**Who and why**
- A college robotics workshop builds this for its own teaching bench: a small two-legged walking robot with knees, moved by hobby servos.
- Students should see how each servo moves the legs, so the mechanism stays in view.
- One a year. It must be cheap, and nothing may depend on tooling that only a series would repay.

**Walking**
- Walks straight ahead on a level, dry indoor floor. Turning and payload are not needed.
- Steps of at least 10 mm, two steps within 7 s.
- The lifted foot clears the floor by 6 mm. The standing sole stays flat meanwhile.
- Notices an obstacle straight ahead.

**Size and mass**
- Standing: at most 130 mm high, 105 mm wide and 85 mm deep, to fit its storage box.
- At most 200 g, ready to walk.

**Must work with**
- At most four hobby servos, with 1 to 2 ms pulses and JR plugs at 2.54 mm.
- One rechargeable 9 V block (IEC 6HR61, 8.4 V), which we already charge. Blocks vary up to 26.5 x 17.5 mm; their terminals are 12.7 mm apart.
- The controller rides on board.

**Use and care**
- At least 10 minutes of walking on a charge, in rooms up to 35 °C.
- Battery changed by hand, without tools.
- A held or jammed leg must not burn out a servo or the battery.
- One switch, within a finger's reach, stops everything.
- Broken parts are replaced at the bench with hand tools.

**Design reasoning**

## Ten joints, four servos

Each leg needs hip roll, hip pitch, knee, ankle pitch and ankle roll. That makes ten joints for four servos, so linkages must do the rest.

The hard case is standing on one leg. At the 200 g limit the weight is 2 N. It acts 24 mm from the leg's hip plate and bends the leg sideways with 2 × 24 = 48 N mm. The weight must also come over one sole before the other lifts.

| Choice | Option | At the brief's limits | Result |
|---|---|---|---|
| Drives | One servo per joint | Ten servos, 90 g at 9 g each | Over the limit of four |
| | Hip pitch and knee on each leg | No lean: the weight stays 5.5 mm outside both soles | Falls |
| | One lean, one stride, two knees | Four servos | Chosen |
| Battery | Flat, across | 48 mm long, 44.8 mm between hip plates | Does not fit |
| | Flat, lengthwise | 48 mm long, 47.3 mm between the end plates | Does not fit |
| | Upright at the rear | Takes 17.5 mm of the floor | Chosen |
| Leg bars, 1.6 mm | Printed plastic, about 3 GPa | The thigh pair bends 3.5° under 48 N mm | Too soft |
| | Aluminium | Stiff, but needs bends or screwed corners | More pieces and mass |
| | Copper-clad glass-epoxy, about 20 GPa | Bends 0.5°, and its corners solder | Chosen |

## Keeping the soles level

Thigh and shin are each a parallelogram, 35 mm between pivots and 15 mm apart, joined by a knee link. The ankle plate therefore stays parallel to the hip in pitch, with no ankle servo.

In roll, a wire strut runs from the rear shin to the foot, 24.7 mm outside the ankle axis, so the knee servo rolls the foot as it swings the shin. Its play is 0.1 mm at the eye and 0.3 mm at the hook, or 0.4/24.7 = 0.9° of roll.

The soles are 40 x 50 mm and 11 mm apart. The standing hip is 70.5 mm above its ankle roll axis, so 19° of roll carries the torso 70.5 × sin 19° = 23 mm sideways, past the sole's inner edge at 5.5 mm. While a foot is lifted, the robot's weight is planned to stay 3 mm or more inside the standing sole; to be tested.

## Four drives

- **Lean.** A servo on the torso floor rocks the left hip through a 16.8 mm link. A tie strip rolls the right hip with it. The 6.5 mm horn and 11 mm crank multiply torque by 1.7.
- **Stride.** The front servo pulls one knee forward as it pushes the other back, by 12.3 × sin 45° = 8.7 mm each way.
- **Knees.** Each servo sits on its hip plate and swings the rear shin by a 19.5 mm arm. No cable enters a leg.

All four push rods are 41 mm between balls.

| Servo | Static load | With friction, estimated | Stall |
|---|---|---|---|
| Lean | 2 N × 15.5 × 6.5/11 = 18 N mm | 25 | 59 |
| Stride | 2 N × sin 35° × 12.3 = 14 N mm | 25 | 52 |
| Knee | 2 N × 35 × sin 42° × 12.3/19.5 = 30 N mm | 40 | 140 |

The quickest knee move is 34° in 0.4 s, or 85°/s against 500°/s available.

## Pivots that stay flat without adjusting

A loose screw through thin board would let the leg sag sideways. So each of the twelve leg pivots has a brass sleeve, clamped by its screw and nut. The other plates turn on the sleeve, each with a greased nylon washer on its outer side, and a wave spring presses them together.

The spring gives 14 N/mm × 0.8 mm = 11 N. On a 7 mm washer it holds 11 × 3.5 = 39 N mm, so the two hip pivots hold 78 against the 48 needed. The sleeve's length sets the spring: on 1.6 mm board, 3.3 mm for one plate and 5.2 mm for two.

Bars are as wide as their neighbours allow, because they bend across their thickness. The worst shin section is at the rear shin's ankle hole: 32 N mm on 6.3 mm of width gives 12 MPa. Even tripled at the hole's edge, 36 MPa is about a tenth of this laminate's bending strength of some 340 MPa, and under the fifth that it bears in long fatigue.

## Pieces for a single robot

| Pieces | Material | Process |
|---|---|---|
| Torso, hip, leg and foot plates | FR4, 1.6 mm, copper-clad | Drilled and routed; corners soldered |
| Strut tabs | FR4 | Routed, hole countersunk from both faces |
| Levelling struts | Stainless steel 304 wire, 0.9 mm | Bent |
| Sleeves and spacers | Brass C360 tube, 3 x 2.1 mm | Parted off |
| Controller and sensor boards | FR4, 1.6 and 0.8 mm | Etched, routed and soldered |

Routing needs no tooling, but its 0.5 mm corner radius must go somewhere: mortises get dog-bones and tenon shoulders get reliefs. Mortises are 1.9 mm wide, because board sold as 1.6 mm may be 1.76. Plates that take solder on both sides have copper on both.

Servos, rods, ball links, M2 screws, springs, battery clip and connectors are bought.

## Power and leads

The block feeds a resettable fuse, a toggle switch and a 5 V, 3 A converter. Four stalled servos take 4 × 0.5 A at 5 V, about 1.3 A from the battery. That lies between the fuse's 1.1 A hold and 2.2 A trip currents and may not trip it, so the controller watches the servo current and shuts the converter off after half a second.

The controller stands 10.6 mm above the floor, over the 8.2 mm high lean servo. The right knee's lead is tied to a small bridge over the lean linkage, and the left knee's to the servo plugs. Their free arches take up the hip roll. The sensor's ribbon passes the lean drive beneath the floor.

## Building and mending it

1. Solder nuts, studs, torso, hips, ankles and feet before any plastic is near.
2. Fit the lean servo. Screw the lean link to the left hip's crank, then fit both hips, join the link to its horn and add the tie strip.
3. Fit the stride servo and sensor, then build the legs pivot by pivot.
4. Fit feet, controller and knee servos. Hook in the struts and bend their kinks until both soles lie flat.
5. Plug in and tie the leads, hitch the rubber band, stand the battery in it and press on the clip.

Leg bars, rods and servos come off with a driver, a hex key and a small spanner. Soldered plates need an iron. A new servo's lead is cut to length and its plug crimped on again.

## Check against the brief

| Target | Verdict |
|---|---|
| 130 x 105 x 85 mm | Met: about 114 high over the clip, 91 wide, 72 deep |
| 200 g | About 180 g estimated; to be weighed |
| Four servos, JR plugs | Met |
| 1 to 2 ms pulses | Not shown: they usually give 45° each way, and the gait takes the right knee horn to 48°. That horn must be set 3 to 11° off-centre on its spline, as it also goes to 34° the other way |
| Largest 9 V block | Not shown: 28.5 − 2 × 1 = 26.5 mm, with no side clearance between the solder beads at the floor. The beads must shrink or the floor widen |
| Battery change by hand | Met: band and press studs |
| 10 mm steps | 12 mm planned; length and straight course to be tested |
| Two steps in 7 s | Met as commanded: 6.1 s |
| 6 mm foot clearance, standing sole flat | About 8 mm planned, with the sleeves cut to the measured board; to be tested. The standing leg's strut play and thigh bend take 61 × sin 1.4° = 1.5 mm of it; its shin bend, the lifted foot's own strut play and the lean linkage's play must still be worked out |
| 10 minutes | 0.16 Ah / 0.7 A = 13.7 min at rated capacity, less at this high drain; to be tested |
| 35 °C | Fuse estimated to hold 0.8 A at 40 °C, against 0.7 A drawn; to be tested |
| Obstacle ahead | Infrared sensor faces forward, about 63 mm up; range to be tested |
| Jammed leg | Half-second cut-off; to be tested |
| One switch | Met: its lever stands free over the right hip |
| Bench repair | Met, with a soldering iron for the frame and crimping pliers for a new servo's plug |
| Mechanism in view | Open for the lean link, mostly hidden by the front plate and stride servo: it needs a clear view. Leg bars, rods and tie strip are uncovered |
| Cheap | Not costed; parts and work must be priced before release |

Weak spot, still open:
- There are no end stops. In a few mixes of servo angles the right stride rod touches the front knee's nut. The firmware is to keep a list of them, which isn't in the model yet, and, after the first move, command none that runs through one. At switching on it cannot know where the legs stand, so the first move may still touch, and only the half-second cut-off guards against that. The rod must be given room at that nut before release.

## Sleeves cut to the measured board

Sleeves made for 1.6 mm would be too long for thin board. With 1.44 mm board and 0.15 mm of wear, the hip pivots would hold only 14 × 0.49 × 3.5 × 2 = 48 N mm. That is the whole load, with no margin. The knee pivots, with two such plates each, would hold only 14 × 0.33 × 3.5 × 2 = 32 N mm and might tip. The leg would then sag, and the lifted foot lose clearance.

So the sheet is measured before the sleeves are parted off. A short sleeve is its thickness plus 1.7 mm, a long one twice its thickness plus 2 mm. The spring is then pressed by 0.8 mm on any board, and worn pivots hold 14 × 0.65 × 3.5 × 2 = 64 N mm against 48. Spare bars are routed from the same sheet.

design.py (build123d, millimetres) builds the pieces and their assembly, and ends with product, the parts list, where each made piece names the folder of its shop programs. Its other words: bodies: what moves as one, the first standing still; joins: how the copies of a body hold; joints: a tree, each at 0 in the pose drawn; loops: pins that close a linkage; cables: drawn only; order: each copy with the way it comes from, and how far; show: about six seconds of the product at work; yearly: how many are made in a year; spec: the ratings, loads, sizes and flows of such a product; drives: what moves each axis; balances: it walks, flies, swims or balances. Part 1 of 3:

FILE: design.py
import math
from collections import defaultdict

from build123d import *


# Places are given with the legs hanging straight: x to the robot's left, y to its rear, z up from the hip axes.
LEFT, RIGHT = 1, -1
SIDE = {LEFT: "left", RIGHT: "right"}
X, Y, Z = Vector(1, 0, 0), Vector(0, 1, 0), Vector(0, 0, 1)

LEAN = 20.5  # the hip of the lifted leg, outward; the tie strip rolls the other a little less
STRIDE = -38  # horn of the stride servo
KNEE_HORN = {LEFT: -31, RIGHT: 48}
STRUT_SPIN = {LEFT: 0, RIGHT: 8}  # a strut hangs loose, and is free to turn a little about its length

# Travel of the servos from their centres; the program limits it, there are no stops
STRIDE_MOST = 45
KNEE_HORN_RANGE = (-42, 52)

# Two steps of 12 mm: roll of the left hip, stride horn, left and right knee horn, seconds.
# A foot goes straight up and straight down, and passes 8 mm over the floor; meanwhile the weight is 3 mm or more inside the standing sole.
GAIT = [
    (7, -45, -17, 30, 0.4),  # the left foot swings forward; the torso tilts away from it to keep it high
    (-3.5, -45, 8.5, 18.5, 0.4),
    (15.5, -41, 7.5, 17, 0.6),  # it comes down on its inner edge
    (-2, -17.5, 3.5, -11, 0.5),  # and rolls flat
    (-17, 10, 18.5, -24, 0.5),  # the weight goes over to it
    (-14.5, 24.5, 28.5, -28.5, 0.3),  # the right foot lifts
    (-16.5, 36.5, 39.5, -34, 0.3),
    (-3, 45, 25.5, -17.5, 0.4),  # the same again, with the feet changed
    (5, 45, 19.5, 16.5, 0.4),
    (-12, 44, 17.5, 9, 0.6),
    (0.5, 19, -10, 3.5, 0.5),
    (17.5, -8, -22.5, 19, 0.5),
    (17.5, -24.5, -26.5, 29.5, 0.3),
    (LEAN, STRIDE, KNEE_HORN[LEFT], KNEE_HORN[RIGHT], 0.4),
]

# Board and M2 hardware
BOARD = 1.6
M2, PITCH = 2, 0.4
HOLE = 2.1  # pivots
CLEAR_HOLE = 2.2  # fixed screws
HEAD_D, HEAD_H, SLOT_W, SLOT_DEEP = 3.8, 1.3, 0.5, 0.6  # ISO 1207
NUT_AF, NUT_H, THIN_NUT_H = 4, 1.6, 1.2  # ISO 4032, ISO 4035
WASHER_D, WASHER_H = 5, 0.3  # ISO 7089
SCREW_LENGTHS = (5, 8, 10, 12, 16, 22)
CAP_HEAD_H, CAP_KEY = 2, 1.5  # ISO 4762
PLAY = 0.05  # end play at each running face of the hips, the tie strip and the lean link
GAP = WASHER_H + PLAY
LAYER = BOARD + GAP

# A leg pivot is a screw, drawn tight on a brass sleeve by its lock nut and so fast in the outermost plate. The other plates turn on the sleeve, with greased nylon washers between.
# A wave spring on the sleeve presses them together. The sleeve alone sets its height, and nothing is adjusted.
TUBE_D, TUBE_BORE, TUBE_LEAD, TUBE_BEVEL, SLEEVE_HOLE = 3, 2.1, 0.3, 0.1, 3.1  # TUBE_LEAD, TUBE_BEVEL: its lead-in, along and across
THRUST_D, THRUST_BORE, THRUST_H = 7, 3.2, 0.3
SHIM_D, SHIM_BORE, SHIM_H = 6, 3.1, 0.2  # DIN 988
SPRING_D, SPRING_BORE, SPRING_FREE, SPRING_H, SPRING_SOLID, SPRING_RATE = 4.6, 3.4, 2, 1.2, 0.7, 14  # SPRING_H: as fitted; N/mm
LEG_LAYER = BOARD + THRUST_H
SLEEVES = {"Short sleeve": LEG_LAYER + SHIM_H + SPRING_H, "Long sleeve": 2 * LEG_LAYER + SHIM_H + SPRING_H}  # for one plate and for two

# Tenons set the plates in their places for soldering. A mortise takes the thickest board that is sold as 1.6, which is 1.76, when it is routed 0.1 too narrow.
ROUTER_R, TENON_L, TENON_LEAD = 0.5, 1.5, 0.3
MORTISE_T, MORTISE_END, DOG_BONE = 1.9, 0.15, 0.3  # DOG_BONE: the router's centre from both walls of a corner
TENON, WIDE_TENON = 3, 5

# Torso
FRONT_Y, REAR_Y = -37, 13.5  # outer faces of the end plates
FLOOR_Z, FLOOR_W = -15.5, 28.5
FRONT_W, FRONT_H = 41, 20.5
REAR_W, REAR_H = 37, 20  # its ends are behind the rear cheeks
BRACE_L, BRACE_H = 16, 14
NOTCH_W, NOTCH_H, SPARE_HOLE_H = 9.6, 9, 11
WINDOW_X, WINDOW_Z, WINDOW_W, WINDOW_H = -3.5, -7, 11, 8  # for the driver, behind the stride servo
DOOR_X, DOOR_W, DOOR_H = 6.7, 7, 2.6  # for the sensor's lead and its plug
ACCESS_D = 4  # for the driver, behind the rear cheeks and the stride servo
FRONT_TENON_X, REAR_TENON_X = -6.6, 14.3  # behind the gear boss and the rear cheeks
SHELF_X, SHELF_Z, SHELF_W, SHELF_D = 17, -10.5, 10.6, 9.5
POST_W, POST_H = 4, 8
BRIDGE_Z, BRIDGE_W, BRIDGE_L, BRIDGE_WAIST, BRIDGE_TIE = 1, 6, 9, 3.2, 7  # its top; BRIDGE_TIE: the waist from the front plate
WEAVE_X, WEAVE_YS, WEAVE_L = 5.1, (-25.1, -7.5), 4.2  # two slots, as wide as the door, lead the sensor's ribbon under the floor and up again
FLOOR_TIE_Y, FLOOR_TIE_W, LACE_HOLE = -29.8, 3.2, 1

# Hips
HIP_X = 15.5
HIP_PLATE_X, HIP_PLATE_H = 24, 15
HIP_FRONT_Y, HIP_REAR_Y = FRONT_Y + LAYER, REAR_Y + LAYER
CHEEK_OUT = HIP_PLATE_X - BOARD - HIP_X
FRONT_CHEEK_IN, FRONT_CHEEK_H, CHEEK_R = 7, 14, 2
CHEEK_TENON_Z = -3.3
REAR_CHEEK_IN, REAR_CHEEK_TOP, REAR_CHEEK_KNEE, REAR_CHEEK_FOOT, REAR_CHEEK_SLANT = 8.3, 6.3, -9.3, -21.5, 41
TIE_OUT, TIE_Z, TIE_W, TIE_END = 4.7, -19, 5, 2.8

# Legs: two parallelograms, one over the other
BAR = 35  # between pivots
FRONT_SHIN_W, FRONT_THIGH_W, REAR_BAR_W = 7.5, 10, 17  # as wide as their room allows: the standing hip's moment bends them across their thickness
BAR_END, BAR_CHAMFER = 4.5, 1.5
LEG_Y, SPAN = 4.5, 15  # rear pivots; front pivots ahead of them
KNEE_Z, ANKLE_Z = -BAR, -2 * BAR
FRONT_SHIN_X, FRONT_THIGH_X, KNEE_LINK_X, REAR_THIGH_X, REAR_SHIN_X = (HIP_PLATE_X + k * LEG_LAYER for k in range(-2, 3))  # outer faces
KNEE_LINK_W, KNEE_LINK_END = 11, 5.5  # its ends
CROUCH = 12  # thighs and shins from upright, standing level
ARM = 19.5  # from the knee to the stud
ARM_TIP, ARM_TIP_W, SHIN_TOP, SHIN_FULL, SHIN_TOE, SHIN_NOSE = 3, 5, 5, 26, 3, 3.2
ARMPIT, ARMPIT_R = 7, 5  # ahead of the knee and under it
KNEE_BALL_X = 11.9

# Ankles and feet
ANKLE_L = 33
ANKLE_UNDER, ANKLE_EAVES, ANKLE_PEAK = 5.8, 7.2, 12.5  # the plate from the side
ANKLE_Y = LEG_Y - SPAN / 2
ROLL_Z = ANKLE_Z - 2
ANKLE_TAB_W, ANKLE_TAB_H = 2 * (FRONT_THIGH_X - BOARD - HIP_X), 2 * (ROLL_Z - ANKLE_Z + ANKLE_UNDER)
LUG_GAP = WASHER_H + 0.15  # a washer and the ankle's end play
FOOT_W, FOOT_L, FOOT_X = 40, 50, 25.5
SOLE_Z = ANKLE_Z - 10.5
FOOT_Z = SOLE_Z + BOARD
LUG_W, LUG_H = 9.5, 11
TAB_X, TAB_Y, TAB_W, TAB_H, TAB_HOLE_H = 40.2, -10.8, 5, 6.8, 4.4
TAB_HOLE, TAB_SINK = 1.2, 2.7  # countersunk from both faces: the hook rocks 35 degrees each way in a close throat

# Solder
LUG_FILLET, TAB_FILLET, FILLET = 3.2, 2.4, 1.8
FLOOR_SEAM, LONG_SEAM, SHORT_SEAM, STUB_SEAM = 17, 11, 7.5, 4
THIN_FILLET = 1  # beside the battery
LAND_D, SMALL_COLLAR_D = 6.6, 5.4  # tinned under a nut; round the rear hip nuts and the stud heads
MOUND_L, MOUND_W = 9, 5.8  # over the front hip nuts
PATCH_L, PATCH_W = 9, 5.8  # round the lug nuts

# Ball links and push rods
LINK = 41  # between ball centres, all four
BALL_D, BALL_W, BALL_NECK = 4.8, 4.8, 2.6
LONG_BALL_W = 5.4  # at the knees, where the stride rods slant most
EYE_D, EYE_T, SOCKET_L, SOCKET_D, SOCKET_NECK, SOCKET_BORE = 6.8, 2, 17.3, 3.2, 8, 8
SOCKET_PILOT = 1.7
WING_SPAN, WING_T, WING_FROM, WING_TO = 4.6, 1.1, 9.2, 16
ROD_L, ROD_D, ROD_THREAD = 20, 1.7, 6.5

# Levelling struts, of half-hard drawn wire
WIRE, WIRE_BEND, WIRE_EYE, WIRE_WRAP = 0.9, 1.35, 1.5, 280
WIRE_ROOM = 1.7  # between the washers on the stud
KINK_DROP = {LEFT: 13.5, RIGHT: 16}
KINK = {LEFT: Vector(-0.8, 9, 1.5), RIGHT: Vector(-2.4, 8, -1.5)}  # each is trimmed by hand
HOOK_HALF, HOOK_RISE, HOOK_TAIL = 2.7, 8, 5.5
STUD_BALL_X = REAR_SHIN_X + BALL_W / 2
STUD_EYE_X = REAR_SHIN_X + BALL_W + NUT_H + WASHER_H + WIRE_ROOM / 2

# Servos: case, shaft from the near end, ears (tip to tip, hole spacing, thickness, under the top), gear boss, seams, radii of the upright and the bottom edges
STRIDE_SERVO = dict(length=22.8, width=9.5, height=16, shaft=4.8, ears=35.4, holes=2 * SHELF_X, ear=1.5, sunk=1, boss_d=7.6, boss=3.2, seams=(4.2, 9.4), corner=1.5, blend=1.2)
KNEE_SERVO = dict(length=22, width=11.2, height=20.3, shaft=5.7, ears=30.6, holes=26.6, ear=2.4, sunk=0, boss_d=10.4, boss=4.7, seams=(5.4, 16.2))
LEAN_SERVO = dict(length=20, width=8.2, height=14.5, shaft=4.1, ears=27.6, holes=24.5, ear=1.2, sunk=3, boss_d=7.8, boss=2.5, seams=(4.8, 12.5))
SPLINE_D, SPLINE_H, SPLINE_SUNK = 3.9, 2.8, 3
HORN_LIFT, HORN_H, HORN_T, HORN_RECESS = 0.2, 4.3, 1.5, 0.8
HORN_R, HORN_TIP = 12.3, 2.3
CROSS_BACK, CROSS_SIDE = 5.8, 5.2  # the short arms of the four-armed horn
STRAIGHT_BACK = 14.5  # the free arm of the two-armed horn
STRIDE_HUB, KNEE_HUB = 5.9, 6.9
STRIDE_SHAFT = Vector(STRIDE_SERVO["shaft"] - STRIDE_SERVO["length"] / 2, FRONT_Y - STRIDE_SERVO["width"] / 2, SHELF_Z - STRIDE_SERVO["ear"] - STRIDE_SERVO["sunk"])
KNEE_SHAFT_Y, KNEE_SHAFT_Z = -27.6, 7
KNEE_SERVO_X = HIP_PLATE_X + KNEE_SERVO["ear"]
KNEE_EAR_Z = KNEE_SHAFT_Z - KNEE_SERVO["shaft"] - (KNEE_SERVO["holes"] - KNEE_SERVO["length"]) / 2
SERVO_PLAY = 0.15
CASE_SCREW_IN, CASE_HEAD_D, CASE_HEAD_H = 1.7, 2.2, 0.8  # from the corners of the bottom cover
CASE_SCREW_D, CASE_SCREW_L = 1.2, 4

# Lean drive: the fourth servo lies on the torso floor and rocks the left hip by a link
LEAN_HORN_R, LEAN_CRANK, LEAN_SLANT, LEAN_LINK_W = 6.5, 11, 18, 5
CRANK_Y = HIP_FRONT_Y + BOARD  # front face; it lies on the left front cheek
LEAN_LINK_Y = CRANK_Y + LAYER  # front face
LEAN_SHAFT = Vector(LEAN_SERVO["shaft"] - LEAN_SERVO["length"] / 2, LEAN_LINK_Y + LAYER + HORN_H + HORN_LIFT + LEAN_SERVO["boss"], FLOOR_Z + LEAN_SERVO["width"] / 2)
LEAN_WAY = Z.rotate(Axis.Y, LEAN_SLANT)
LEAN_HORN_PIN = Vector(LEAN_SHAFT.X, LEAN_LINK_Y, LEAN_SHAFT.Z) + LEAN_WAY * LEAN_HORN_R
LEAN_CRANK_PIN = Vector(HIP_X, LEAN_LINK_Y, 0) - LEAN_WAY * LEAN_CRANK
LEAN_LINK = round((LEAN_CRANK_PIN - LEAN_HORN_PIN).length, 1)

# Battery: IEC 6HR61, terminals 12.7 apart. Its well takes the largest block, 26.5 x 17.5.
BATTERY_W, BATTERY_D, BATTERY_H, BATTERY_R, BATTERY_RIM = 25.5, 17, 45, 2.5, 1.3
BATTERY_LID, BATTERY_BASE, BATTERY_STEP = 1.3, 2, 0.15  # both ends stand a little inside the jacket
TERMINAL_PITCH, TERMINAL_H, PLUS_D, MINUS_AF, MINUS_SLIT = 12.7, 2.8, 5.6, 7.6, 0.4
TERMINAL_SUNK, RIVET_D, RIVET_L = 0.3, 2.5, 1.5
SNAP_T, SNAP_IN = 0.3, 2
CLIP_W, CLIP_D, CLIP_T, CLIP_NECK_W, CLIP_NECK_L = 25, 13, 2.6, 5, 2
BAND_D, BAND_X, BAND_Z, BAND_BEND = 1, 3.6, 3.7, 0.6
HITCH_X, HITCH_Z, HITCH_SQUEEZE = 5.4, 1.4, 0.25
BATTERY_Y = REAR_Y - BOARD - BAND_D - BATTERY_D / 2  # the band lies between it and the rear plate

# Controller, over the lean servo. It lifts out between the thighs' screws.
PCB_W, PCB_D, PCB_R, PCB_Y = 31, 18.6, 1.5, -16.6
PCB_EAR_W, PCB_EAR_L = 6, 2.9  # before the servo header, for the third screw
SPACER_H = 10.6  # of the sleeves' tube
PCB_Z = FLOOR_Z + SPACER_H
PCB_HOLE_X, PCB_REAR_HOLE_Y, PCB_FRONT_HOLE_Y = 11.6, 6.6, -9.5  # from its middle
PCB_HOLES = [(PCB_HOLE_X, PCB_REAR_HOLE_Y), (-PCB_HOLE_X, PCB_REAR_HOLE_Y), (PCB_HOLE_X, PCB_FRONT_HOLE_Y)]
PCB_POSTS = [Vector(x, PCB_Y + y, FLOOR_Z) for x, y in PCB_HOLES]
PCB_NOTCH_X, PCB_NOTCH_W, PCB_NOTCH_D = 6.9, 3.6, 2.8  # for the leads of the lean servo and the sensor

# On the controller, from its middle. All plugs go in from above, behind the knee servos; with the battery out, fingers reach them from the rear too.
SWITCH_AT, HEADER_AT, INLET_AT, SENSOR_SOCKET_AT = Vector(-10.8, -0.4), Vector(9.3, -0.4), Vector(-5.9, 6.9), Vector(1.6, 6.8)
INCH_PITCH, PIN_TAIL = 2.54, 3

# Subminiature toggle switch; its lever ends above the knee servos
SWITCH_W, SWITCH_D, SWITCH_H, SWITCH_PIN, SWITCH_HOLE = 8.2, 5.1, 8.6, 0.9, 1.1
BUSH_D, BUSH_H, LEVER_BALL, LEVER_ROOT, LEVER_TIP, LEVER_L, THROW = 4.8, 5.6, 3.2, 1.8, 2.5, 14.5, 12
LEVER_Z = SWITCH_H + BUSH_H - LEVER_BALL / 2

# The servos keep their own JR plugs, whose two chamfers key them in the header's shroud
SERVO_SOCKETS = ("right knee", "lean", "stride", "left knee")  # from the robot's right
JR_W, JR_T, JR_L, JR_KEY, JR_PIN, JR_PIN_L, JR_HOLE = 7.7, 2.5, 14, 0.6, 0.64, 5.8, 1
HEADER_BASE, HEADER_H, HEADER_WALL = 2.5, 6.5, 0.6

# Keyed sockets: JST PH for the battery, Molex PicoBlade for the sensor. off: the housing's middle from the pins; seat: the plug's nose over the board
INLET = dict(pins=2, pitch=2, pin=0.5, hole=0.75, width=5.9, depth=4.5, height=6, off=-0.55, seat=1.2, plug=6.8)
SENSOR_SOCKET = dict(pins=4, pitch=1.25, pin=0.4, hole=0.5, width=6.75, depth=3.2, height=4.2, off=0.45, seat=1, plug=4.7)

# Infrared sensor: a thin black board under the stride servo, on its left screw. It looks straight ahead, past the horn. X runs to the left, Y forward.
SENSOR_T, SENSOR_IN, SENSOR_OUT, SENSOR_D = 0.8, 15.8, 2.8, 9.4  # from the screw
SENSOR_SPACER_D = 4
LED_X, LED_D, LED_SLEEVE_D, LED_SLEEVE_L, LED_LEAD, LED_FOOT = -5.7, 3, 4, 6, 0.5, 2.8  # LED_FOOT: its leads behind the sleeve
RECEIVER_X, RECEIVER_W, RECEIVER_D, RECEIVER_H, RECEIVER_LENS = -12, 6.8, 2.2, 3, 1  # Vishay Heimdall case
RECEIVER_PITCH, RECEIVER_FOOT = 1.27, 0.8
SENSOR_PADS, SENSOR_PAD_PITCH = Vector(DOOR_X - SHELF_X, -3.2), 1.3  # for its lead

# Leads
CORE, TWIST, TWIST_STEPS = 0.9, 12, 4  # one wire; one turn of the twisted lead, and its points
BATTERY_CORE, SENSOR_CORE = 1.2, 0.7  # AWG 24 and 30
LACE_D, LACE_BEND, KNOT_D = 0.6, 0.4, 1.3  # lacing cord
PLUG_TIE_X, PLUG_TIE_H = 3, 12  # the left knee's lead on the servo plugs: from their middle, and over their noses
BROWN, RED, ORANGE, BLACK = "#4a3226 plastic", "#c8261e plastic", "#e8701a plastic", "black plastic"

STAND = (Align.CENTER, Align.CENTER, Align.MIN)
HANG = (Align.CENTER, Align.CENTER, Align.MAX)
UPRIGHT = (Align.CENTER, Align.MIN)


# ---------------------------------------------------------------- plates: copper on top; floor, front plate, shelves, braces, crank and ankle plates have it on both faces

def mirrored(piece):
    with BuildPart() as other:
        add(piece)
        mirror(about=Plane.YZ, mode=Mode.REPLACE)
    return other.part


def tenon(width):
    """Along -Y from the edge of a plate."""
    with BuildSketch() as peg:
        Rectangle(width, TENON_L, align=(Align.CENTER, Align.MAX))
        chamfer(peg.vertices().group_by(Axis.Y)[0], TENON_LEAD)
    return peg.sketch


def reliefs(width):
    """The router runs into the shoulders beside a tenon, so that they seat; solder fills the nicks."""
    with BuildSketch() as nicks:
        with GridLocations(width + 2 * ROUTER_R, 0, 2, 1):
            Circle(ROUTER_R)
    return nicks.sketch


def mortise(width, thickness=MORTISE_T):
    """Along Y from the flank against which the plate is held for soldering. Whatever the board's thickness, the play lies on the other side, under the bead."""
    length = width + 2 * MORTISE_END
    with BuildSketch() as slot:
        Rectangle(length, thickness, align=UPRIGHT)
        with Locations((0, thickness / 2)), GridLocations(length - 2 * DOG_BONE, thickness - 2 * DOG_BONE, 2, 2):
            Circle(ROUTER_R)
    return slot.sketch


def notch(width, depth=BOARD):
    """A mortise that is open to the edge on which it stands."""
    with BuildSketch() as gap:
        with Locations((0, -depth)):
            add(mortise(width, 2 * depth))
    return gap.sketch


def make_torso_floor():
    length = REAR_Y - FRONT_Y
    with BuildPart() as floor:
        with BuildSketch():
            Rectangle(FLOOR_W, length, align=UPRIGHT)
            with Locations(*[(post.X, post.Y - FRONT_Y) for post in PCB_POSTS]):
                Circle(HOLE / 2, mode=Mode.SUBTRACT)
            with Locations((FRONT_TENON_X, 0)):
                add(notch(WIDE_TENON), mode=Mode.SUBTRACT)
            with Locations((0, length)), GridLocations(2 * REAR_TENON_X, 0, 2, 1):
                add(notch(TENON), mode=Mode.SUBTRACT)
            with Locations(Location((0, LEAN_SHAFT.Y + LEAN_SERVO["sunk"] - FRONT_Y), 180)), GridLocations(FLOOR_W, 0, 2, 1):
                add(mortise(2 * POST_W), mode=Mode.SUBTRACT)  # for the servo posts
            with Locations(*[(WEAVE_X, y - FRONT_Y) for y in WEAVE_YS]):
                RectangleRounded(DOOR_W, WEAVE_L, ROUTER_R, mode=Mode.SUBTRACT)
            with Locations((DOOR_X, FLOOR_TIE_Y - FRONT_Y)), GridLocations(FLOOR_TIE_W + LACE_HOLE, 0, 2, 1):
                Circle(LACE_HOLE / 2, mode=Mode.SUBTRACT)
        extrude(amount=BOARD)
    return floor.part


def make_front_plate():
    crank_pin = moved(swing(X * HIP_X, Y, -LEAN_RANGE[0]), LEAN_CRANK_PIN)
    with BuildPart() as plate:
        with BuildSketch():
            with Locations((0, FLOOR_Z)):
                Rectangle(FRONT_W, FRONT_H, align=UPRIGHT)
            with Locations((FRONT_TENON_X, FLOOR_Z)):
                add(tenon(WIDE_TENON))
                add(reliefs(WIDE_TENON), mode=Mode.SUBTRACT)
            with Locations((-SHELF_X, SHELF_Z), (SHELF_X, SHELF_Z), (0, BRIDGE_Z - BOARD)):
                add(mortise(TENON), mode=Mode.SUBTRACT)
            with GridLocations(2 * HIP_X, 0, 2, 1):
                Circle(HOLE / 2, mode=Mode.SUBTRACT)
            with Locations((WINDOW_X, WINDOW_Z)):
                RectangleRounded(WINDOW_W, WINDOW_H, 2, mode=Mode.SUBTRACT)
            with Locations((round(crank_pin.X, 1), round(crank_pin.Z, 1))):
                Circle(ACCESS_D / 2, mode=Mode.SUBTRACT)  # the crank's screw stands behind it at the end of the lean
            with Locations((DOOR_X, FLOOR_Z)):
                RectangleRounded(DOOR_W, 2 * DOOR_H, ROUTER_R, mode=Mode.SUBTRACT)
        extrude(amount=BOARD)
    return plate.part


def make_rear_plate():
    with BuildPart() as plate:
        with BuildSketch() as outline:
            with Locations((0, FLOOR_Z)):
                Rectangle(REAR_W, REAR_H, align=UPRIGHT)
                Rectangle(NOTCH_W, NOTCH_H, align=UPRIGHT, mode=Mode.SUBTRACT)
            fillet(outline.vertices().group_by(Axis.Y)[1], 0.6)
            with Locations((0, FLOOR_Z)), GridLocations(2 * REAR_TENON_X, 0, 2, 1):
                add(tenon(TENON))
                add(reliefs(TENON), mode=Mode.SUBTRACT)
            with Locations((-HIP_X, 0), (HIP_X, 0), (0, FLOOR_Z + SPARE_HOLE_H)):
                Circle(HOLE / 2, mode=Mode.SUBTRACT)
            with Locations(*[(side * LEAN_SERVO["holes"] / 2, LEAN_SHAFT.Z) for side in SIDE]):
                Circle(ACCESS_D / 2, mode=Mode.SUBTRACT)
        extrude(amount=BOARD)
    return plate.part


def make_torso_brace():
    """Beside the battery; it holds the rear plate square to the floor."""
    with BuildPart() as brace:
        with BuildSketch():
            Rectangle(BRACE_L, BRACE_H, align=UPRIGHT)
        extrude(amount=BOARD)
    return brace.part


def make_servo_shelf():
    with BuildPart() as shelf:
        with BuildSketch():
            Rectangle(SHELF_W, SHELF_D)
            with Locations(Location((0, SHELF_D / 2), 180)):
                add(tenon(TENON))
                add(reliefs(TENON), mode=Mode.SUBTRACT)
            Circle(CLEAR_HOLE / 2, mode=Mode.SUBTRACT)
        extrude(amount=BOARD)
    return shelf.part


def make_lead_bridge():
    """From the front plate, between the knee servos. It carries the right knee's lead over the lean linkage, tied in its waist."""
    with BuildPart() as bridge:
        with BuildSketch() as outline:
            Rectangle(BRIDGE_W, BRIDGE_L, align=UPRIGHT)
            fillet(outline.vertices().group_by(Axis.Y)[-1], 0.8)
            add(tenon(TENON))
            add(reliefs(TENON), mode=Mode.SUBTRACT)
            with Locations((0, BRIDGE_TIE)), GridLocations(BRIDGE_W, 0, 2, 1):
                SlotOverall(BRIDGE_W - BRIDGE_WAIST, 2 * ROUTER_R, mode=Mode.SUBTRACT)
        extrude(amount=BOARD)
    return bridge.part


def make_servo_post():
    with BuildPart() as post:
        with BuildSketch() as outline:
            with Locations((0, -BOARD)):
                Rectangle(POST_W, BOARD + POST_H, align=UPRIGHT)  # its foot stands in the floor
            chamfer(outline.vertices().group_by(Axis.Y)[0], TENON_LEAD)
            with Locations((0, LEAN_SERVO["width"] / 2)):
                Circle(HOLE / 2, mode=Mode.SUBTRACT)
        extrude(amount=BOARD)
    return post.part


def make_left_hip_plate():
    """X runs forward. The knee servo sits in the notch and is screwed by its lower ear."""
    seat = KNEE_SHAFT_Z - KNEE_SERVO["shaft"]
    with BuildPart() as plate:
        with BuildSketch() as outline:
            with Locations((-(HIP_FRONT_Y + HIP_REAR_Y) / 2, 0)):
                Rectangle(HIP_REAR_Y - HIP_FRONT_Y, HIP_PLATE_H)
            with Locations((-KNEE_SHAFT_Y, seat)):
                Rectangle(KNEE_SERVO["width"] + 2 * SERVO_PLAY, HIP_PLATE_H, align=UPRIGHT, mode=Mode.SUBTRACT)
            fillet(outline.vertices().group_by(Axis.Y)[1], 0.6)
            with Locations(Location((-HIP_FRONT_Y, CHEEK_TENON_Z), 90)):
                add(notch(TENON), mode=Mode.SUBTRACT)
            with Locations(Location((-HIP_REAR_Y, 0), 90)):
                add(notch(WIDE_TENON), mode=Mode.SUBTRACT)
            with Locations((SPAN - LEG_Y, 0), (-KNEE_SHAFT_Y, KNEE_EAR_Z)):
                Circle(HOLE / 2, mode=Mode.SUBTRACT)
            with Locations((-LEG_Y, 0)):
                Circle(SLEEVE_HOLE / 2, mode=Mode.SUBTRACT)
        extrude(amount=BOARD)
    return plate.part


def make_right_hip_plate():
    return mirrored(make_left_hip_plate())


def make_right_front_cheek():
    """Origin on the hip roll axis; X runs outward."""
    with BuildPart() as cheek:
        with BuildSketch() as outline:
            with Locations((-FRONT_CHEEK_IN, 0)):
                Rectangle(FRONT_CHEEK_IN + CHEEK_OUT, FRONT_CHEEK_H, align=(Align.MIN, Align.CENTER))
            fillet(outline.vertices().group_by(Axis.X)[0], CHEEK_R)
            with Locations(Location((CHEEK_OUT, CHEEK_TENON_Z), 90)):
                add(tenon(TENON))
                add(reliefs(TENON), mode=Mode.SUBTRACT)
            Circle(HOLE / 2, mode=Mode.SUBTRACT)
        extrude(amount=BOARD)
    return cheek.part


def make_left_front_cheek():
    return mirrored(make_right_front_cheek())


def make_lean_crank():
    """Sweated onto the left front cheek, against the hip plate and the roll screw; X runs inward. The head of the link's screw lies before it, under the cheek."""
    pin, width = (HIP_X - LEAN_CRANK_PIN.X, LEAN_CRANK_PIN.Z), LEAN_LINK_W + 0.6
    with BuildPart() as crank:
        with BuildSketch() as outline:
            with Locations((-CHEEK_OUT, 0)):
                Rectangle(CHEEK_OUT + pin[0], HIP_PLATE_H / 2, align=(Align.MIN, Align.MAX))
            with Locations((pin[0], 0)):
                Rectangle(width, -pin[1], align=(Align.CENTER, Align.MAX))
            with Locations(pin):
                Circle(width / 2)
            fillet(outline.vertices().sort_by_distance((pin[0] - width / 2, -HIP_PLATE_H / 2, 0))[0], 1)
            with Locations((0, 0), pin):
                Circle(HOLE / 2, mode=Mode.SUBTRACT)
        extrude(amount=BOARD)
    return crank.part


def make_left_rear_cheek():
    """Origin on the hip roll axis; X runs outward."""
    slant = (REAR_CHEEK_KNEE - REAR_CHEEK_FOOT) * math.tan(math.radians(REAR_CHEEK_SLANT))
    with BuildPart() as cheek:
        with BuildSketch() as outline:
            Polygon((CHEEK_OUT, REAR_CHEEK_TOP), (-REAR_CHEEK_IN, REAR_CHEEK_TOP), (-REAR_CHEEK_IN, REAR_CHEEK_KNEE),
                    (slant - REAR_CHEEK_IN, REAR_CHEEK_FOOT), (CHEEK_OUT, REAR_CHEEK_FOOT), align=None)
            chamfer(outline.vertices().group_by(Axis.X)[0].sort_by(Axis.Y)[-1], 0.8)
            with Locations(Location((CHEEK_OUT, 0), 90)):
                add(tenon(WIDE_TENON))
                add(reliefs(WIDE_TENON), mode=Mode.SUBTRACT)
            with Locations((0, 0), (TIE_OUT, TIE_Z)):
                Circle(HOLE / 2, mode=Mode.SUBTRACT)
        extrude(amount=BOARD)
    return cheek.part


def make_right_rear_cheek():
    return mirrored(make_left_rear_cheek())


def make_tie_strip():
    centres = 2 * (HIP_X + TIE_OUT)
    with BuildPart() as strip:
        with BuildSketch():
            Rectangle(centres + 2 * TIE_END, TIE_W)
            with GridLocations(centres, 0, 2, 1):
                Circle(HOLE / 2, mode=Mode.SUBTRACT)
        extrude(amount=BOARD)
    return strip.part


def make_lean_link():
    with BuildPart() as link:
        with BuildSketch():
            with Locations((LEAN_LINK / 2, 0)):
                SlotCenterToCenter(LEAN_LINK, LEAN_LINK_W)
            with Locations((0, 0), (LEAN_LINK, 0)):
                Circle(HOLE / 2, mode=Mode.SUBTRACT)
        extrude(amount=BOARD)
    return link.part


def make_front_shin():
    """Origin on the knee pivot. It is slim and its ends taper: the stride rod passes close over the upper one, the ankle tab close under the lower."""
    with BuildPart() as shin:
        with BuildSketch() as outline:
            with Locations((0, -BAR / 2)):
                Rectangle(FRONT_SHIN_W, BAR + 2 * SHIN_NOSE)
            chamfer(outline.vertices(), FRONT_SHIN_W / 2 - 1.4)
            with Locations((0, 0), (0, -BAR)):
                Circle(SLEEVE_HOLE / 2, mode=Mode.SUBTRACT)
        extrude(amount=BOARD)
    return shin.part


def thigh_bar(width, hip_hole):
    """Origin on the hip pivot."""
    with BuildPart() as bar:
        with BuildSketch() as outline:
            with Locations((0, -BAR / 2)):
                Rectangle(width, BAR + 2 * BAR_END)
            chamfer(outline.vertices(), BAR_CHAMFER)
            Circle(hip_hole / 2, mode=Mode.SUBTRACT)
            with Locations((0, -BAR)):
                Circle(SLEEVE_HOLE / 2, mode=Mode.SUBTRACT)
        extrude(amount=BOARD)
    return bar.part


def make_front_thigh_bar():
    return thigh_bar(FRONT_THIGH_W, SLEEVE_HOLE)


def make_rear_thigh_bar():
    return thigh_bar(REAR_BAR_W, HOLE)


def make_left_rear_shin():
    """A bell crank on the rear knee pivot; X runs forward. The stud on its arm takes the push rod and the levelling strut."""
    def on_arm(along, across):
        return tuple(Vector(along, across).rotate(Axis.Z, CROUCH))[:2]

    half, armpit = REAR_BAR_W / 2, (ARMPIT, -ARMPIT)
    with BuildPart() as shin:
        with BuildSketch() as outline:
            Polygon((-half, SHIN_TOP), (-half, -SHIN_FULL), (-SHIN_TOE, -BAR - SHIN_TOE), (SHIN_TOE, -BAR - SHIN_TOE), (ARMPIT, -SHIN_FULL), armpit,
                    on_arm(ARM + ARM_TIP, -ARM_TIP_W / 2), on_arm(ARM + ARM_TIP, ARM_TIP_W / 2), align=None)
            fillet(outline.vertices().group_by(Axis.Y)[0], SHIN_TOE - 0.5)
            fillet(outline.vertices().sort_by_distance((*armpit, 0))[0], ARMPIT_R)
            chamfer(outline.vertices().sort_by_distance((-half, SHIN_TOP, 0))[0], BAR_CHAMFER)
            with Locations((0, 0), (0, -BAR), on_arm(ARM, 0)):
                Circle(HOLE / 2, mode=Mode.SUBTRACT)
        extrude(amount=BOARD)
    return shin.part


def make_right_rear_shin():
    return mirrored(make_left_rear_shin())


def pivot_pair():
    """The front pivot's screw is fast in the plate, which turns on the rear pivot's sleeve."""
    with BuildSketch() as holes:
        for x, d in ((SPAN / 2, HOLE), (-SPAN / 2, SLEEVE_HOLE)):
            with Locations((x, 0)):
                Circle(d / 2)
    return holes.sketch


def make_knee_link():
    """X runs forward."""
    with BuildPart() as link:
        with BuildSketch() as outline:
            Rectangle(SPAN + 2 * KNEE_LINK_END, KNEE_LINK_W)
            chamfer(outline.vertices(), BAR_CHAMFER)
            add(pivot_pair(), mode=Mode.SUBTRACT)
        extrude(amount=BOARD)
    return link.part


def make_ankle_plate():
    """X runs forward. Its tabs are set flush with its ends, so that the board's thickness takes nothing from the ankle's end play."""
    half = ANKLE_L / 2
    with BuildPart() as plate:
        with BuildSketch():
            Polygon((-half, -ANKLE_UNDER), (half, -ANKLE_UNDER), (half, ANKLE_EAVES), (0, ANKLE_PEAK), (-half, ANKLE_EAVES), align=None)
            with Locations(*[Location((end * half, ROLL_Z - ANKLE_Z), 90) for end in (-1, 1)]):
                add(notch(TENON, MORTISE_T), mode=Mode.SUBTRACT)
            add(pivot_pair(), mode=Mode.SUBTRACT)
        extrude(amount=BOARD)
    return plate.part


def make_ankle_tab():
    """Origin on the ankle roll axis; X runs outward."""
    with BuildPart() as tab:
        with BuildSketch():
            Rectangle(ANKLE_TAB_W, ANKLE_TAB_H)
            with Locations(Location((ANKLE_TAB_W / 2, 0), 90)):
                add(tenon(TENON))
                add(reliefs(TENON), mode=Mode.SUBTRACT)
            Circle(HOLE / 2, mode=Mode.SUBTRACT)
        extrude(amount=BOARD)
    return tab.part


def make_left_foot():
    with BuildPart() as foot:
        with BuildSketch():
            Rectangle(FOOT_W, FOOT_L)
            with Locations((HIP_X - FOOT_X, ANKLE_Y)), PolarLocations(0, 2), Locations((0, ANKLE_L / 2 + LUG_GAP)):
                add(mortise(WIDE_TENON), mode=Mode.SUBTRACT)  # the inner flanks set the lugs apart
            with Locations((TAB_X - FOOT_X, TAB_Y - BOARD / 2)):
                add(mortise(TAB_W), mode=Mode.SUBTRACT)
        extrude(amount=BOARD)
    return foot.part


def make_right_foot():
    return mirrored(make_left_foot())


def make_foot_lug():
    with BuildPart() as lug:
        with BuildSketch():
            Rectangle(LUG_W, LUG_H, align=UPRIGHT)
            add(tenon(WIDE_TENON))
            add(reliefs(WIDE_TENON), mode=Mode.SUBTRACT)
            with Locations((0, ROLL_Z - FOOT_Z)):
                Circle(HOLE / 2, mode=Mode.SUBTRACT)
        extrude(amount=BOARD)
    return lug.part


def make_strut_tab():
    with BuildPart() as tab:
        with BuildSketch() as outline:
            with Locations((0, -BOARD)):
                Rectangle(TAB_W, BOARD + TAB_H, align=UPRIGHT)  # its foot stands in the sole
            chamfer(outline.vertices().group_by(Axis.Y)[0], TENON_LEAD)
        extrude(amount=BOARD)
        with Locations(Plane((0, TAB_HOLE_H, BOARD)), Plane((0, TAB_HOLE_H, 0), z_dir=-Z)):
            CounterSinkHole(TAB_HOLE / 2, TAB_SINK / 2, counter_sink_angle=90)
    return tab.part


def pin_row(middle, count, pitch, along=X):
    return [middle + along * pitch * (pin - (count - 1) / 2) for pin in range(count)]


def header_pins():
    """Pulse, 5 V and return of each servo, from the rear to the front, about the middle of the header."""
    return {name: pin_row(middle, 3, INCH_PITCH, -Y) for name, middle in zip(SERVO_SOCKETS, pin_row(Vector(), len(SERVO_SOCKETS), INCH_PITCH))}


def make_controller_board():
    with BuildPart() as board:
        with BuildSketch() as outline:
            RectangleRounded(PCB_W, PCB_D, PCB_R)
            with Locations((PCB_HOLE_X, -PCB_D / 2)):
                RectangleRounded(PCB_EAR_W, 2 * PCB_EAR_L, PCB_R)
            for side in SIDE:
                fillet(outline.vertices().sort_by_distance((PCB_HOLE_X + side * PCB_EAR_W / 2, -PCB_D / 2, 0))[0], ROUTER_R)
            with Locations((PCB_NOTCH_X, PCB_D / 2)):
                RectangleRounded(PCB_NOTCH_W, 2 * PCB_NOTCH_D, 1, mode=Mode.SUBTRACT)
            with Locations(*PCB_HOLES):
                Circle(CLEAR_HOLE / 2, mode=Mode.SUBTRACT)
            with Locations(*pin_row(SWITCH_AT, 3, INCH_PITCH)):
                Circle(SWITCH_HOLE / 2, mode=Mode.SUBTRACT)
            with Locations(*[HEADER_AT + pin for row in header_pins().values() for pin in row]):
                Circle(JR_HOLE / 2, mode=Mode.SUBTRACT)
            for middle, kind in ((INLET_AT, INLET), (SENSOR_SOCKET_AT, SENSOR_SOCKET)):
                with Locations(*pin_row(middle, kind["pins"], kind["pitch"])):
                    Circle(kind["hole"] / 2, mode=Mode.SUBTRACT)
        extrude(amount=BOARD)
    return board.part


def make_sensor_board():
    """Origin on its screw. Its rear edge lies against the front plate, which aims it."""
    with BuildPart() as board:
        with BuildSketch():
            with Locations(((SENSOR_OUT - SENSOR_IN) / 2, 0)):
                RectangleRounded(SENSOR_IN + SENSOR_OUT, SENSOR_D, ROUTER_R)
            Circle(CLEAR_HOLE / 2, mode=Mode.SUBTRACT)
        extrude(amount=SENSOR_T)
    return board.part


# ---------------------------------------------------------------- sleeves and spacers, parted off brass tube

def tube(length):
    inner, outer = TUBE_BORE / 2, TUBE_D / 2
    with BuildPart() as bush:
        with BuildSketch(Plane.XZ):
            Polygon((inner, 0), (outer - TUBE_BEVEL, 0), (outer, TUBE_LEAD), (outer, length - TUBE_LEAD), (outer - TUBE_BEVEL, length), (inner, length), align=None)
        revolve(axis=Axis.Z)
    return bush.part


def make_short_sleeve():
    return tube(SLEEVES["Short sleeve"])


def make_long_sleeve():
    return tube(SLEEVES["Long sleeve"])


def make_spacer():
    return tube(SPACER_H)


# ---------------------------------------------------------------- levelling struts: origin in the eye

def strut_hook(side):
    """The middle of the hook, where it lies in the tab when the robot stands level."""
    bend = math.radians(CROUCH)
    return Vector(side * (TAB_X - STUD_EYE_X), TAB_Y - LEG_Y + BAR * math.sin(bend) + ARM, FOOT_Z + TAB_HOLE_H - ANKLE_Z - BAR * math.cos(bend))


def strut_corners(side):
    """From the eye down through the kink, which trims the length, to the tail of the hook."""
    hook, through = strut_hook(side), Y.rotate(Axis.X, HOOK_RISE) * HOOK_HALF
    kink = Vector(0, -WIRE_EYE, -KINK_DROP[side])
    return [Vector(0, -WIRE_EYE, 0), kink, kink + KINK[side], hook - through, hook + through, hook + through - X * HOOK_TAIL]


def strut(side):
    corners = strut_corners(side)
    with BuildPart() as wire:
        with BuildLine() as path:
            FilletPolyline(*corners, radius=WIRE_BEND)
            ThreePointArc(*[corners[0].rotate(Axis.X, -WIRE_WRAP * share) for share in (0, 0.5, 1)])
        with BuildSketch(Plane(corners[-1], z_dir=X)):
            Circle(WIRE / 2)
        sweep(path=path.wire())
    return wire.part


def make_left_strut():
    return strut(LEFT)


def make_right_strut():
    return strut(RIGHT)


# ---------------------------------------------------------------- bought parts

def make_screw(length):
    with BuildPart() as screw:
        Cylinder(HEAD_D / 2, HEAD_H, align=STAND)
        fillet(screw.edges().group_by(Axis.Z)[-1], 0.3)
        with Locations((0, 0, HEAD_H)):
            Box(HEAD_D, SLOT_W, SLOT_DEEP, align=HANG, mode=Mode.SUBTRACT)
        Cylinder(M2 / 2, length, align=HANG)
        chamfer(screw.edges().group_by(Axis.Z)[0], 0.25)
    return screw.part


def make_cap_screw(length):
    with BuildPart() as screw:
        Cylinder(HEAD_D / 2, CAP_HEAD_H, align=STAND)
        chamfer(screw.edges().group_by(Axis.Z)[-1], 0.2)
        with BuildSketch(Plane.XY.offset(CAP_HEAD_H)):
            RegularPolygon(CAP_KEY / 2, 6, major_radius=False)
        extrude(amount=-1.1, mode=Mode.SUBTRACT)
        Cylinder(M2 / 2, length, align=HANG)
        chamfer(screw.edges().group_by(Axis.Z)[0], 0.25)
    return screw.part


def make_nut(height=NUT_H):
    corner = NUT_AF / math.sqrt(3)
    with BuildPart() as nut:
        with BuildSketch():
            RegularPolygon(corner, 6)
        extrude(amount=height)
        with BuildSketch(Plane.XZ):
            Polygon((M2 / 2, 0), (NUT_AF / 2, 0), (corner + 0.1, 0.3), (corner + 0.1, height - 0.3), (NUT_AF / 2, height), (M2 / 2, height), align=None)
        revolve(axis=Axis.Z, mode=Mode.INTERSECT)
    return nut.part


def ring(outside, height, bore=CLEAR_HOLE):
    with BuildPart() as part:
        with BuildSketch():
            Circle(outside / 2)
            Circle(bore / 2, mode=Mode.SUBTRACT)
        extrude(amount=height)
    return part.part


def make_washer():
    return ring(WASHER_D, WASHER_H)


def make_thrust_washer():
    return ring(THRUST_D, THRUST_H, THRUST_BORE)


def make_shim():
    return ring(SHIM_D, SHIM_H, SHIM_BORE)


def make_spring_washer():
    return ring(SPRING_D, SPRING_H, SPRING_BORE)


def make_sensor_spacer():
    return ring(SENSOR_SPACER_D, STRIDE_SERVO["sunk"])


def make_push_rod():
    with BuildPart() as rod:
        Cylinder(ROD_D / 2, ROD_L, align=HANG)
        with Locations((0, 0, 0), (0, 0, ROD_THREAD - ROD_L)):
            Cylinder(M2 / 2, ROD_THREAD, align=HANG)
        chamfer([rod.edges().sort_by(Axis.Z)[end] for end in (0, -1)], 0.25)
    return rod.part


def make_link_ball(width=BALL_W):
    with BuildPart() as ball:
        Sphere(BALL_D / 2)
        Cylinder(BALL_NECK / 2, width)
        Cylinder(M2 / 2 + 0.02, width, mode=Mode.SUBTRACT)
    return ball.part


def make_long_link_ball():
    return make_link_ball(LONG_BALL_W)

def make_link_socket():
    """Origin in the ball; the shank runs along X."""
    with BuildPart() as socket:
        Cylinder(EYE_D / 2, EYE_T)
        chamfer(socket.edges().filter_by(GeomType.CIRCLE), 0.6)
        with BuildSketch():
            Polygon((0, -2.3), (SOCKET_NECK, -1.5), (SOCKET_NECK, 1.5), (0, 2.3), align=None)
        extrude(amount=EYE_T / 2 - 0.1, both=True)
        with Locations((-EYE_D / 2, 0, 0)):
            Box(1.6, 1, 1)  # what is left of the gate
        with BuildSketch():
            Polygon((SOCKET_NECK - 1, 0), (SOCKET_L, 0), (SOCKET_L, SOCKET_D / 2), (SOCKET_NECK, SOCKET_D / 2), (SOCKET_NECK - 1, 0.9), align=None)
        revolve(axis=Axis.X)
        with BuildSketch(Plane.XZ):  # two wings, to screw it on by hand
            with Locations(((WING_FROM + WING_TO) / 2, 0)):
                RectangleRounded(WING_TO - WING_FROM, WING_SPAN, 0.7)
        extrude(amount=WING_T / 2, both=True)
        with Locations(Plane.YZ.offset(SOCKET_L)):
            Hole(SOCKET_PILOT / 2, SOCKET_BORE)
        Sphere(BALL_D / 2 + 0.03, mode=Mode.SUBTRACT)
    return socket.part


def case_screws(length, width, height, shaft, **other):
    """The four corners of a servo's bottom cover."""
    return [Vector(length / 2 - shaft + along * (length / 2 - CASE_SCREW_IN), across * (width / 2 - CASE_SCREW_IN), -height) for along in (-1, 1) for across in (-1, 1)]


def servo(length, width, height, shaft, ears, holes, ear, sunk, boss_d, boss, seams, corner=0.9, blend=0.5, screws=None):
    """Origin on the output shaft at the top of the case, which runs along X and hangs below."""
    middle, idler = length / 2 - shaft, boss_d / 2 + 1.2
    with BuildPart() as case:
        with Locations((middle, 0, 0)):
            Box(length, width, height, align=HANG)
        fillet(case.edges().filter_by(Axis.Z), corner)
        fillet(case.edges().group_by(Axis.Z)[0], blend)
        for depth in seams:  # top, middle and bottom of the case
            with BuildSketch(Plane.XY.offset(-depth)):
                with Locations((middle, 0)):
                    Rectangle(length + 1, width + 1)
                    RectangleRounded(length - 0.3, width - 0.3, corner - 0.15, mode=Mode.SUBTRACT)
            extrude(amount=-0.2, mode=Mode.SUBTRACT)
        with BuildSketch(Plane.XY.offset(-sunk)):
            with Locations((middle, 0)):
                RectangleRounded(ears, width, 1.2)
                with GridLocations(holes, 0, 2, 1):
                    Circle(HOLE / 2, mode=Mode.SUBTRACT)
                with GridLocations(holes + 3, 0, 2, 1):
                    Rectangle(3, 1.2, mode=Mode.SUBTRACT)
        extrude(amount=-ear)
        Cylinder(boss_d / 2, boss, align=STAND)
        fillet(case.edges().group_by(Axis.Z)[-1], boss / 3)
        with Locations((idler, 0, 0)):
            Cylinder(2.2, boss - 1.1, align=STAND)
            Cylinder(1, boss - 0.4, align=STAND)
        with Locations(*case_screws(length, width, height, shaft)):
            if screws == "proud":
                Cylinder(CASE_SCREW_D / 2, CASE_SCREW_L, align=STAND, mode=Mode.SUBTRACT)
            elif screws == "sunk":
                Cylinder(CASE_HEAD_D / 2, 0.5, align=STAND, mode=Mode.SUBTRACT)
                Cylinder(CASE_HEAD_D / 2 - 0.2, 0.5, align=STAND)
        with Locations((0, 0, boss)):
            Cylinder(SPLINE_D / 2 + 0.05, SPLINE_SUNK, align=HANG, mode=Mode.SUBTRACT)
    return case.part


def make_stride_servo():
    """Its case is taped shut, and has no screws."""
    return servo(**STRIDE_SERVO)


def make_knee_servo():
    return servo(**KNEE_SERVO, screws="proud")


def make_case_screw():
    with BuildPart() as screw:
        Cylinder(CASE_HEAD_D / 2, CASE_HEAD_H, align=HANG)
        fillet(screw.edges().group_by(Axis.Z)[0], 0.5)
        with Locations((0, 0, -CASE_HEAD_H)), PolarLocations(0, 2, angular_range=180):
            Box(1.1, 0.3, 0.5, align=STAND, mode=Mode.SUBTRACT)
        Cylinder(CASE_SCREW_D / 2, CASE_SCREW_L, align=STAND)
    return screw.part


def make_lean_servo():
    return servo(**LEAN_SERVO, screws="sunk")


def make_servo_output():
    """Origin at the top of the gear boss."""
    with BuildPart() as output:
        with Locations((0, 0, -SPLINE_SUNK)):
            Cylinder(SPLINE_D / 2, SPLINE_SUNK + SPLINE_H, align=STAND)  # spline
        chamfer(output.edges().group_by(Axis.Z)[-1], 0.3)
        with Locations((0, 0, SPLINE_H)):
            Hole(M2 / 2, 5)
    return output.part


def horn(hub, arms, studs):
    """Origin at the top of the gear boss. arms: the reach of the outer hole at each angle; studs: the angles at which that hole takes an M2 screw."""
    top = HORN_LIFT + HORN_H
    with BuildPart() as part:
        with Locations((0, 0, HORN_LIFT)):
            Cylinder(hub / 2, HORN_H, align=STAND)
        with BuildSketch(Plane.XY.offset(top)):
            for angle, reach in arms.items():
                tip = HORN_TIP if angle in studs else HORN_TIP - 0.6
                with Locations(Rot(0, 0, angle)):
                    Polygon((0, -hub / 2 + 0.4), (reach, -tip), (reach, tip), (0, hub / 2 - 0.4), align=None)
                    with Locations((reach, 0)):
                        Circle(tip)
                        Circle(M2 / 2 if angle in studs else 0.5, mode=Mode.SUBTRACT)
                    for spare in range(5, int(reach) - 1, 2):
                        with Locations((spare, 0)):
                            Circle(0.5, mode=Mode.SUBTRACT)
        extrude(amount=-HORN_T)
        Cylinder(SPLINE_D / 2, SPLINE_H, align=STAND, mode=Mode.SUBTRACT)
        with Locations((0, 0, top)):
            CounterBoreHole(HOLE / 2, HEAD_D / 2 + 0.1, HORN_RECESS)
    return part.part


def make_stride_horn():
    return horn(STRIDE_HUB, {0: HORN_R, 180: HORN_R}, (0, 180))


def make_straight_horn():
    return horn(KNEE_HUB, {0: HORN_R, 180: STRAIGHT_BACK}, (0,))


def make_cross_horn():
    return horn(KNEE_HUB, {0: HORN_R, 90: CROSS_SIDE, 180: CROSS_BACK, 270: CROSS_SIDE}, (0,))


def make_lean_horn():
    return horn(STRIDE_HUB, {0: LEAN_HORN_R}, (0,))


def make_battery():
    with BuildPart() as battery:
        with BuildSketch():
            RectangleRounded(BATTERY_W - 2 * BATTERY_STEP, BATTERY_D - 2 * BATTERY_STEP, BATTERY_R - BATTERY_STEP)
        extrude(amount=BATTERY_H)
        fillet(battery.edges().filter_by(Plane.XY), 0.5)
        with BuildSketch(Plane.XY.offset(BATTERY_BASE)):
            RectangleRounded(BATTERY_W, BATTERY_D, BATTERY_R)
        extrude(amount=BATTERY_H - BATTERY_BASE - BATTERY_LID)
        with BuildSketch(Plane.XY.offset(BATTERY_H)):
            RectangleRounded(BATTERY_W - 2 * BATTERY_RIM, BATTERY_D - 2 * BATTERY_RIM, BATTERY_R - BATTERY_RIM)
        extrude(amount=-TERMINAL_SUNK, mode=Mode.SUBTRACT)
        with Locations((0, 0, BATTERY_H - TERMINAL_SUNK)), GridLocations(TERMINAL_PITCH, 0, 2, 1):
            Hole(RIVET_D / 2, RIVET_L)
    return battery.part


def make_plus_terminal():
    with BuildPart() as stud:
        Cylinder(PLUS_D / 2, TERMINAL_H + TERMINAL_SUNK, align=STAND)
        fillet(stud.edges().group_by(Axis.Z)[-1], 0.5)
        with Locations((0, 0, 0.6)):
            Cylinder(PLUS_D / 2 - 0.9, TERMINAL_H, align=STAND, mode=Mode.SUBTRACT)
        Cylinder(RIVET_D / 2, RIVET_L, align=HANG)
    return stud.part


def make_minus_terminal():
    with BuildPart() as crown:
        with BuildSketch():
            RegularPolygon(MINUS_AF / 2, 6, major_radius=False)
        extrude(amount=TERMINAL_H + TERMINAL_SUNK)
        fillet(crown.edges().filter_by(Axis.Z), 1.2)
        with Locations((0, 0, 0.6)):
            Cylinder(PLUS_D / 2, TERMINAL_H, align=STAND, mode=Mode.SUBTRACT)
            with PolarLocations(0, 3, start_angle=30, angular_range=180):
                Box(2 * MINUS_AF, MINUS_SLIT, TERMINAL_H, align=STAND, mode=Mode.SUBTRACT)
        Cylinder(RIVET_D / 2, RIVET_L, align=HANG)
    return crown.part


def snap(outside):
    """A press stud for one terminal, riveted into the clip; origin on the terminal's rim."""
    with BuildPart() as cup:
        Cylinder(PLUS_D / 2 + 2 * SNAP_T, SNAP_T, align=STAND)
        Cylinder(RIVET_D / 2, SNAP_T + RIVET_L, align=STAND)
        with BuildSketch():
            Circle(outside / 2)
            Circle(outside / 2 - SNAP_T, mode=Mode.SUBTRACT)
        extrude(amount=-SNAP_IN)
    return cup.part


def make_battery_clip():
    """The insulating carrier of both snaps. It covers their rivets and joints, and grips the two leads in its neck, which points forward."""
    with BuildPart() as clip:
        with BuildSketch():
            SlotOverall(CLIP_W, CLIP_D)
            RectangleRounded(CLIP_NECK_W, CLIP_D / 2 + CLIP_NECK_L, 0.8, align=(Align.CENTER, Align.MAX))
        extrude(amount=CLIP_T)
        fillet(clip.edges().group_by(Axis.Z)[-1], 0.6)
        with GridLocations(TERMINAL_PITCH, 0, 2, 1):
            Cylinder(RIVET_D / 2, RIVET_L, align=STAND, mode=Mode.SUBTRACT)
    return clip.part


def make_plus_snap():
    return snap(PLUS_D + 2 * SNAP_T)


def make_minus_snap():
    return snap(PLUS_D)


def make_power_switch():
    """Origin on the board, at its middle pin."""
    with BuildPart() as switch:
        Box(SWITCH_W, SWITCH_D, SWITCH_H, align=STAND)
        Cylinder(BUSH_D / 2, SWITCH_H + BUSH_H, align=STAND)
        with Locations((0, 0, SWITCH_H + BUSH_H)):
            Hole(LEVER_BALL / 2 + 0.05, LEVER_BALL + 0.05)
        with GridLocations(INCH_PITCH, 0, 3, 1):
            Cylinder(SWITCH_PIN / 2, PIN_TAIL, align=HANG)
    return switch.part


def make_power_switch_lever():
    with BuildPart() as lever:
        Cone(LEVER_ROOT / 2, LEVER_TIP / 2, LEVER_L, align=STAND)
        fillet(lever.edges().group_by(Axis.Z)[-1], 1)
        Sphere(LEVER_BALL / 2)
    return lever.part


def jr_outline(play=0):
    with BuildSketch() as outline:
        Rectangle(JR_T + 2 * play, JR_W + 2 * play)
        chamfer(outline.vertices().group_by(Axis.X)[-1], JR_KEY)
    return outline.sketch


def make_servo_plug():
    """Origin at its nose; the wires leave along Z."""
    with BuildPart() as plug:
        extrude(jr_outline(), amount=JR_L)
        chamfer(plug.edges().group_by(Axis.Z)[0], 0.3)
        with GridLocations(0, INCH_PITCH, 1, 3):
            Cylinder(JR_PIN / 2, JR_PIN_L + 0.2, align=STAND, mode=Mode.SUBTRACT)
    return plug.part


def make_servo_header():
    """Origin on the board, in its middle."""
    rows = header_pins().values()
    with BuildPart() as header:
        Box(len(rows) * INCH_PITCH + 2 * HEADER_WALL, JR_W + 2 * HEADER_WALL, HEADER_H, align=STAND)
        with BuildSketch(Plane.XY.offset(HEADER_BASE)):
            with Locations(*[row[1] for row in rows]):
                add(jr_outline(0.05))
        extrude(amount=HEADER_H, mode=Mode.SUBTRACT)
        with Locations(*[pin - Z * PIN_TAIL for row in rows for pin in row]):
            Cylinder(JR_PIN / 2, PIN_TAIL + HEADER_BASE + JR_PIN_L, align=STAND)
    return header.part


def keyed_socket(pins, pitch, pin, width, depth, height, off, seat, **other):
    """Origin on the board, between the pins. The plug goes in one way round only: the pins stand off the middle."""
    with BuildPart() as socket:
        with Locations((0, off, 0)):
            Box(width, depth, height, align=STAND)
        with Locations((0, off, seat)):
            Box(width - 1.2, depth - 0.9, height, align=STAND, mode=Mode.SUBTRACT)
        with Locations((0, 0, -PIN_TAIL)), GridLocations(pitch, 0, pins, 1):
            Cylinder(pin / 2, PIN_TAIL + height - 0.8, align=STAND)
    return socket.part


def keyed_plug(pins, pitch, pin, width, depth, height, off, seat, plug, **other):
    """Origin at its nose, between the pins; the wires leave along Z."""
    with BuildPart() as housing:
        with Locations((0, off, 0)):
            Box(width - 1.3, depth - 1, plug, align=STAND)
            chamfer(housing.edges().group_by(Axis.Z)[0], 0.2)
        with Locations((0, off, plug)):
            Box(width - 0.3, depth - 1, 0.8, align=HANG)
        with GridLocations(pitch, 0, pins, 1):
            Cylinder(pin / 2, height - seat - 0.6, align=STAND, mode=Mode.SUBTRACT)
    return housing.part


def make_battery_socket():
    return keyed_socket(**INLET)


def make_battery_plug():
    return keyed_plug(**INLET)


def make_sensor_socket():
    return keyed_socket(**SENSOR_SOCKET)


def make_sensor_plug():
    return keyed_plug(**SENSOR_SOCKET)


def make_infrared_emitter():
    """A 3 mm LED, deep in a black sleeve that hides it from the receiver. Origin on the board, under its mouth; it looks along Y."""
    axis = Z * LED_SLEEVE_D / 2
    back = axis - Y * LED_SLEEVE_L
    with BuildPart() as emitter:
        with Locations(Plane(back, z_dir=Y)):
            Cylinder(LED_SLEEVE_D / 2, LED_SLEEVE_L, align=STAND)
            with Locations((0, 0, LED_SLEEVE_L)):
                Hole(LED_D / 2, LED_D)
            with Locations((0, 0, LED_SLEEVE_L - LED_D)):
                Sphere(LED_D / 2 - 0.1)
        for root in pin_row(back, 2, INCH_PITCH):
            foot = root - axis + Z * LED_LEAD / 2
            with BuildLine() as lead:
                FilletPolyline(root + Y, root - Y * LED_LEAD * 1.5, foot - Y * LED_LEAD * 1.5, foot - Y * LED_FOOT, radius=LED_LEAD)
            with BuildSketch(Plane(root + Y, z_dir=Y)):
                Circle(LED_LEAD / 2)
            sweep(path=lead.wire())
    return emitter.part


def make_infrared_receiver():
    """Origin on the board, under the tips of its two lenses; it looks along Y."""
    with BuildPart() as receiver:
        with Locations((0, -RECEIVER_LENS, 0)):
            Box(RECEIVER_W, RECEIVER_D, RECEIVER_H, align=(Align.CENTER, Align.MAX, Align.MIN))
        with Locations(*pin_row(Vector(0, -1.3, RECEIVER_H / 2), 2, RECEIVER_W / 2)):
            Sphere(1.3)
        with Locations(*pin_row(-Y * (RECEIVER_LENS + RECEIVER_D), 4, RECEIVER_PITCH)):
            Box(0.5, RECEIVER_FOOT, 0.3, align=(Align.CENTER, Align.MAX, Align.MIN))
    return receiver.part
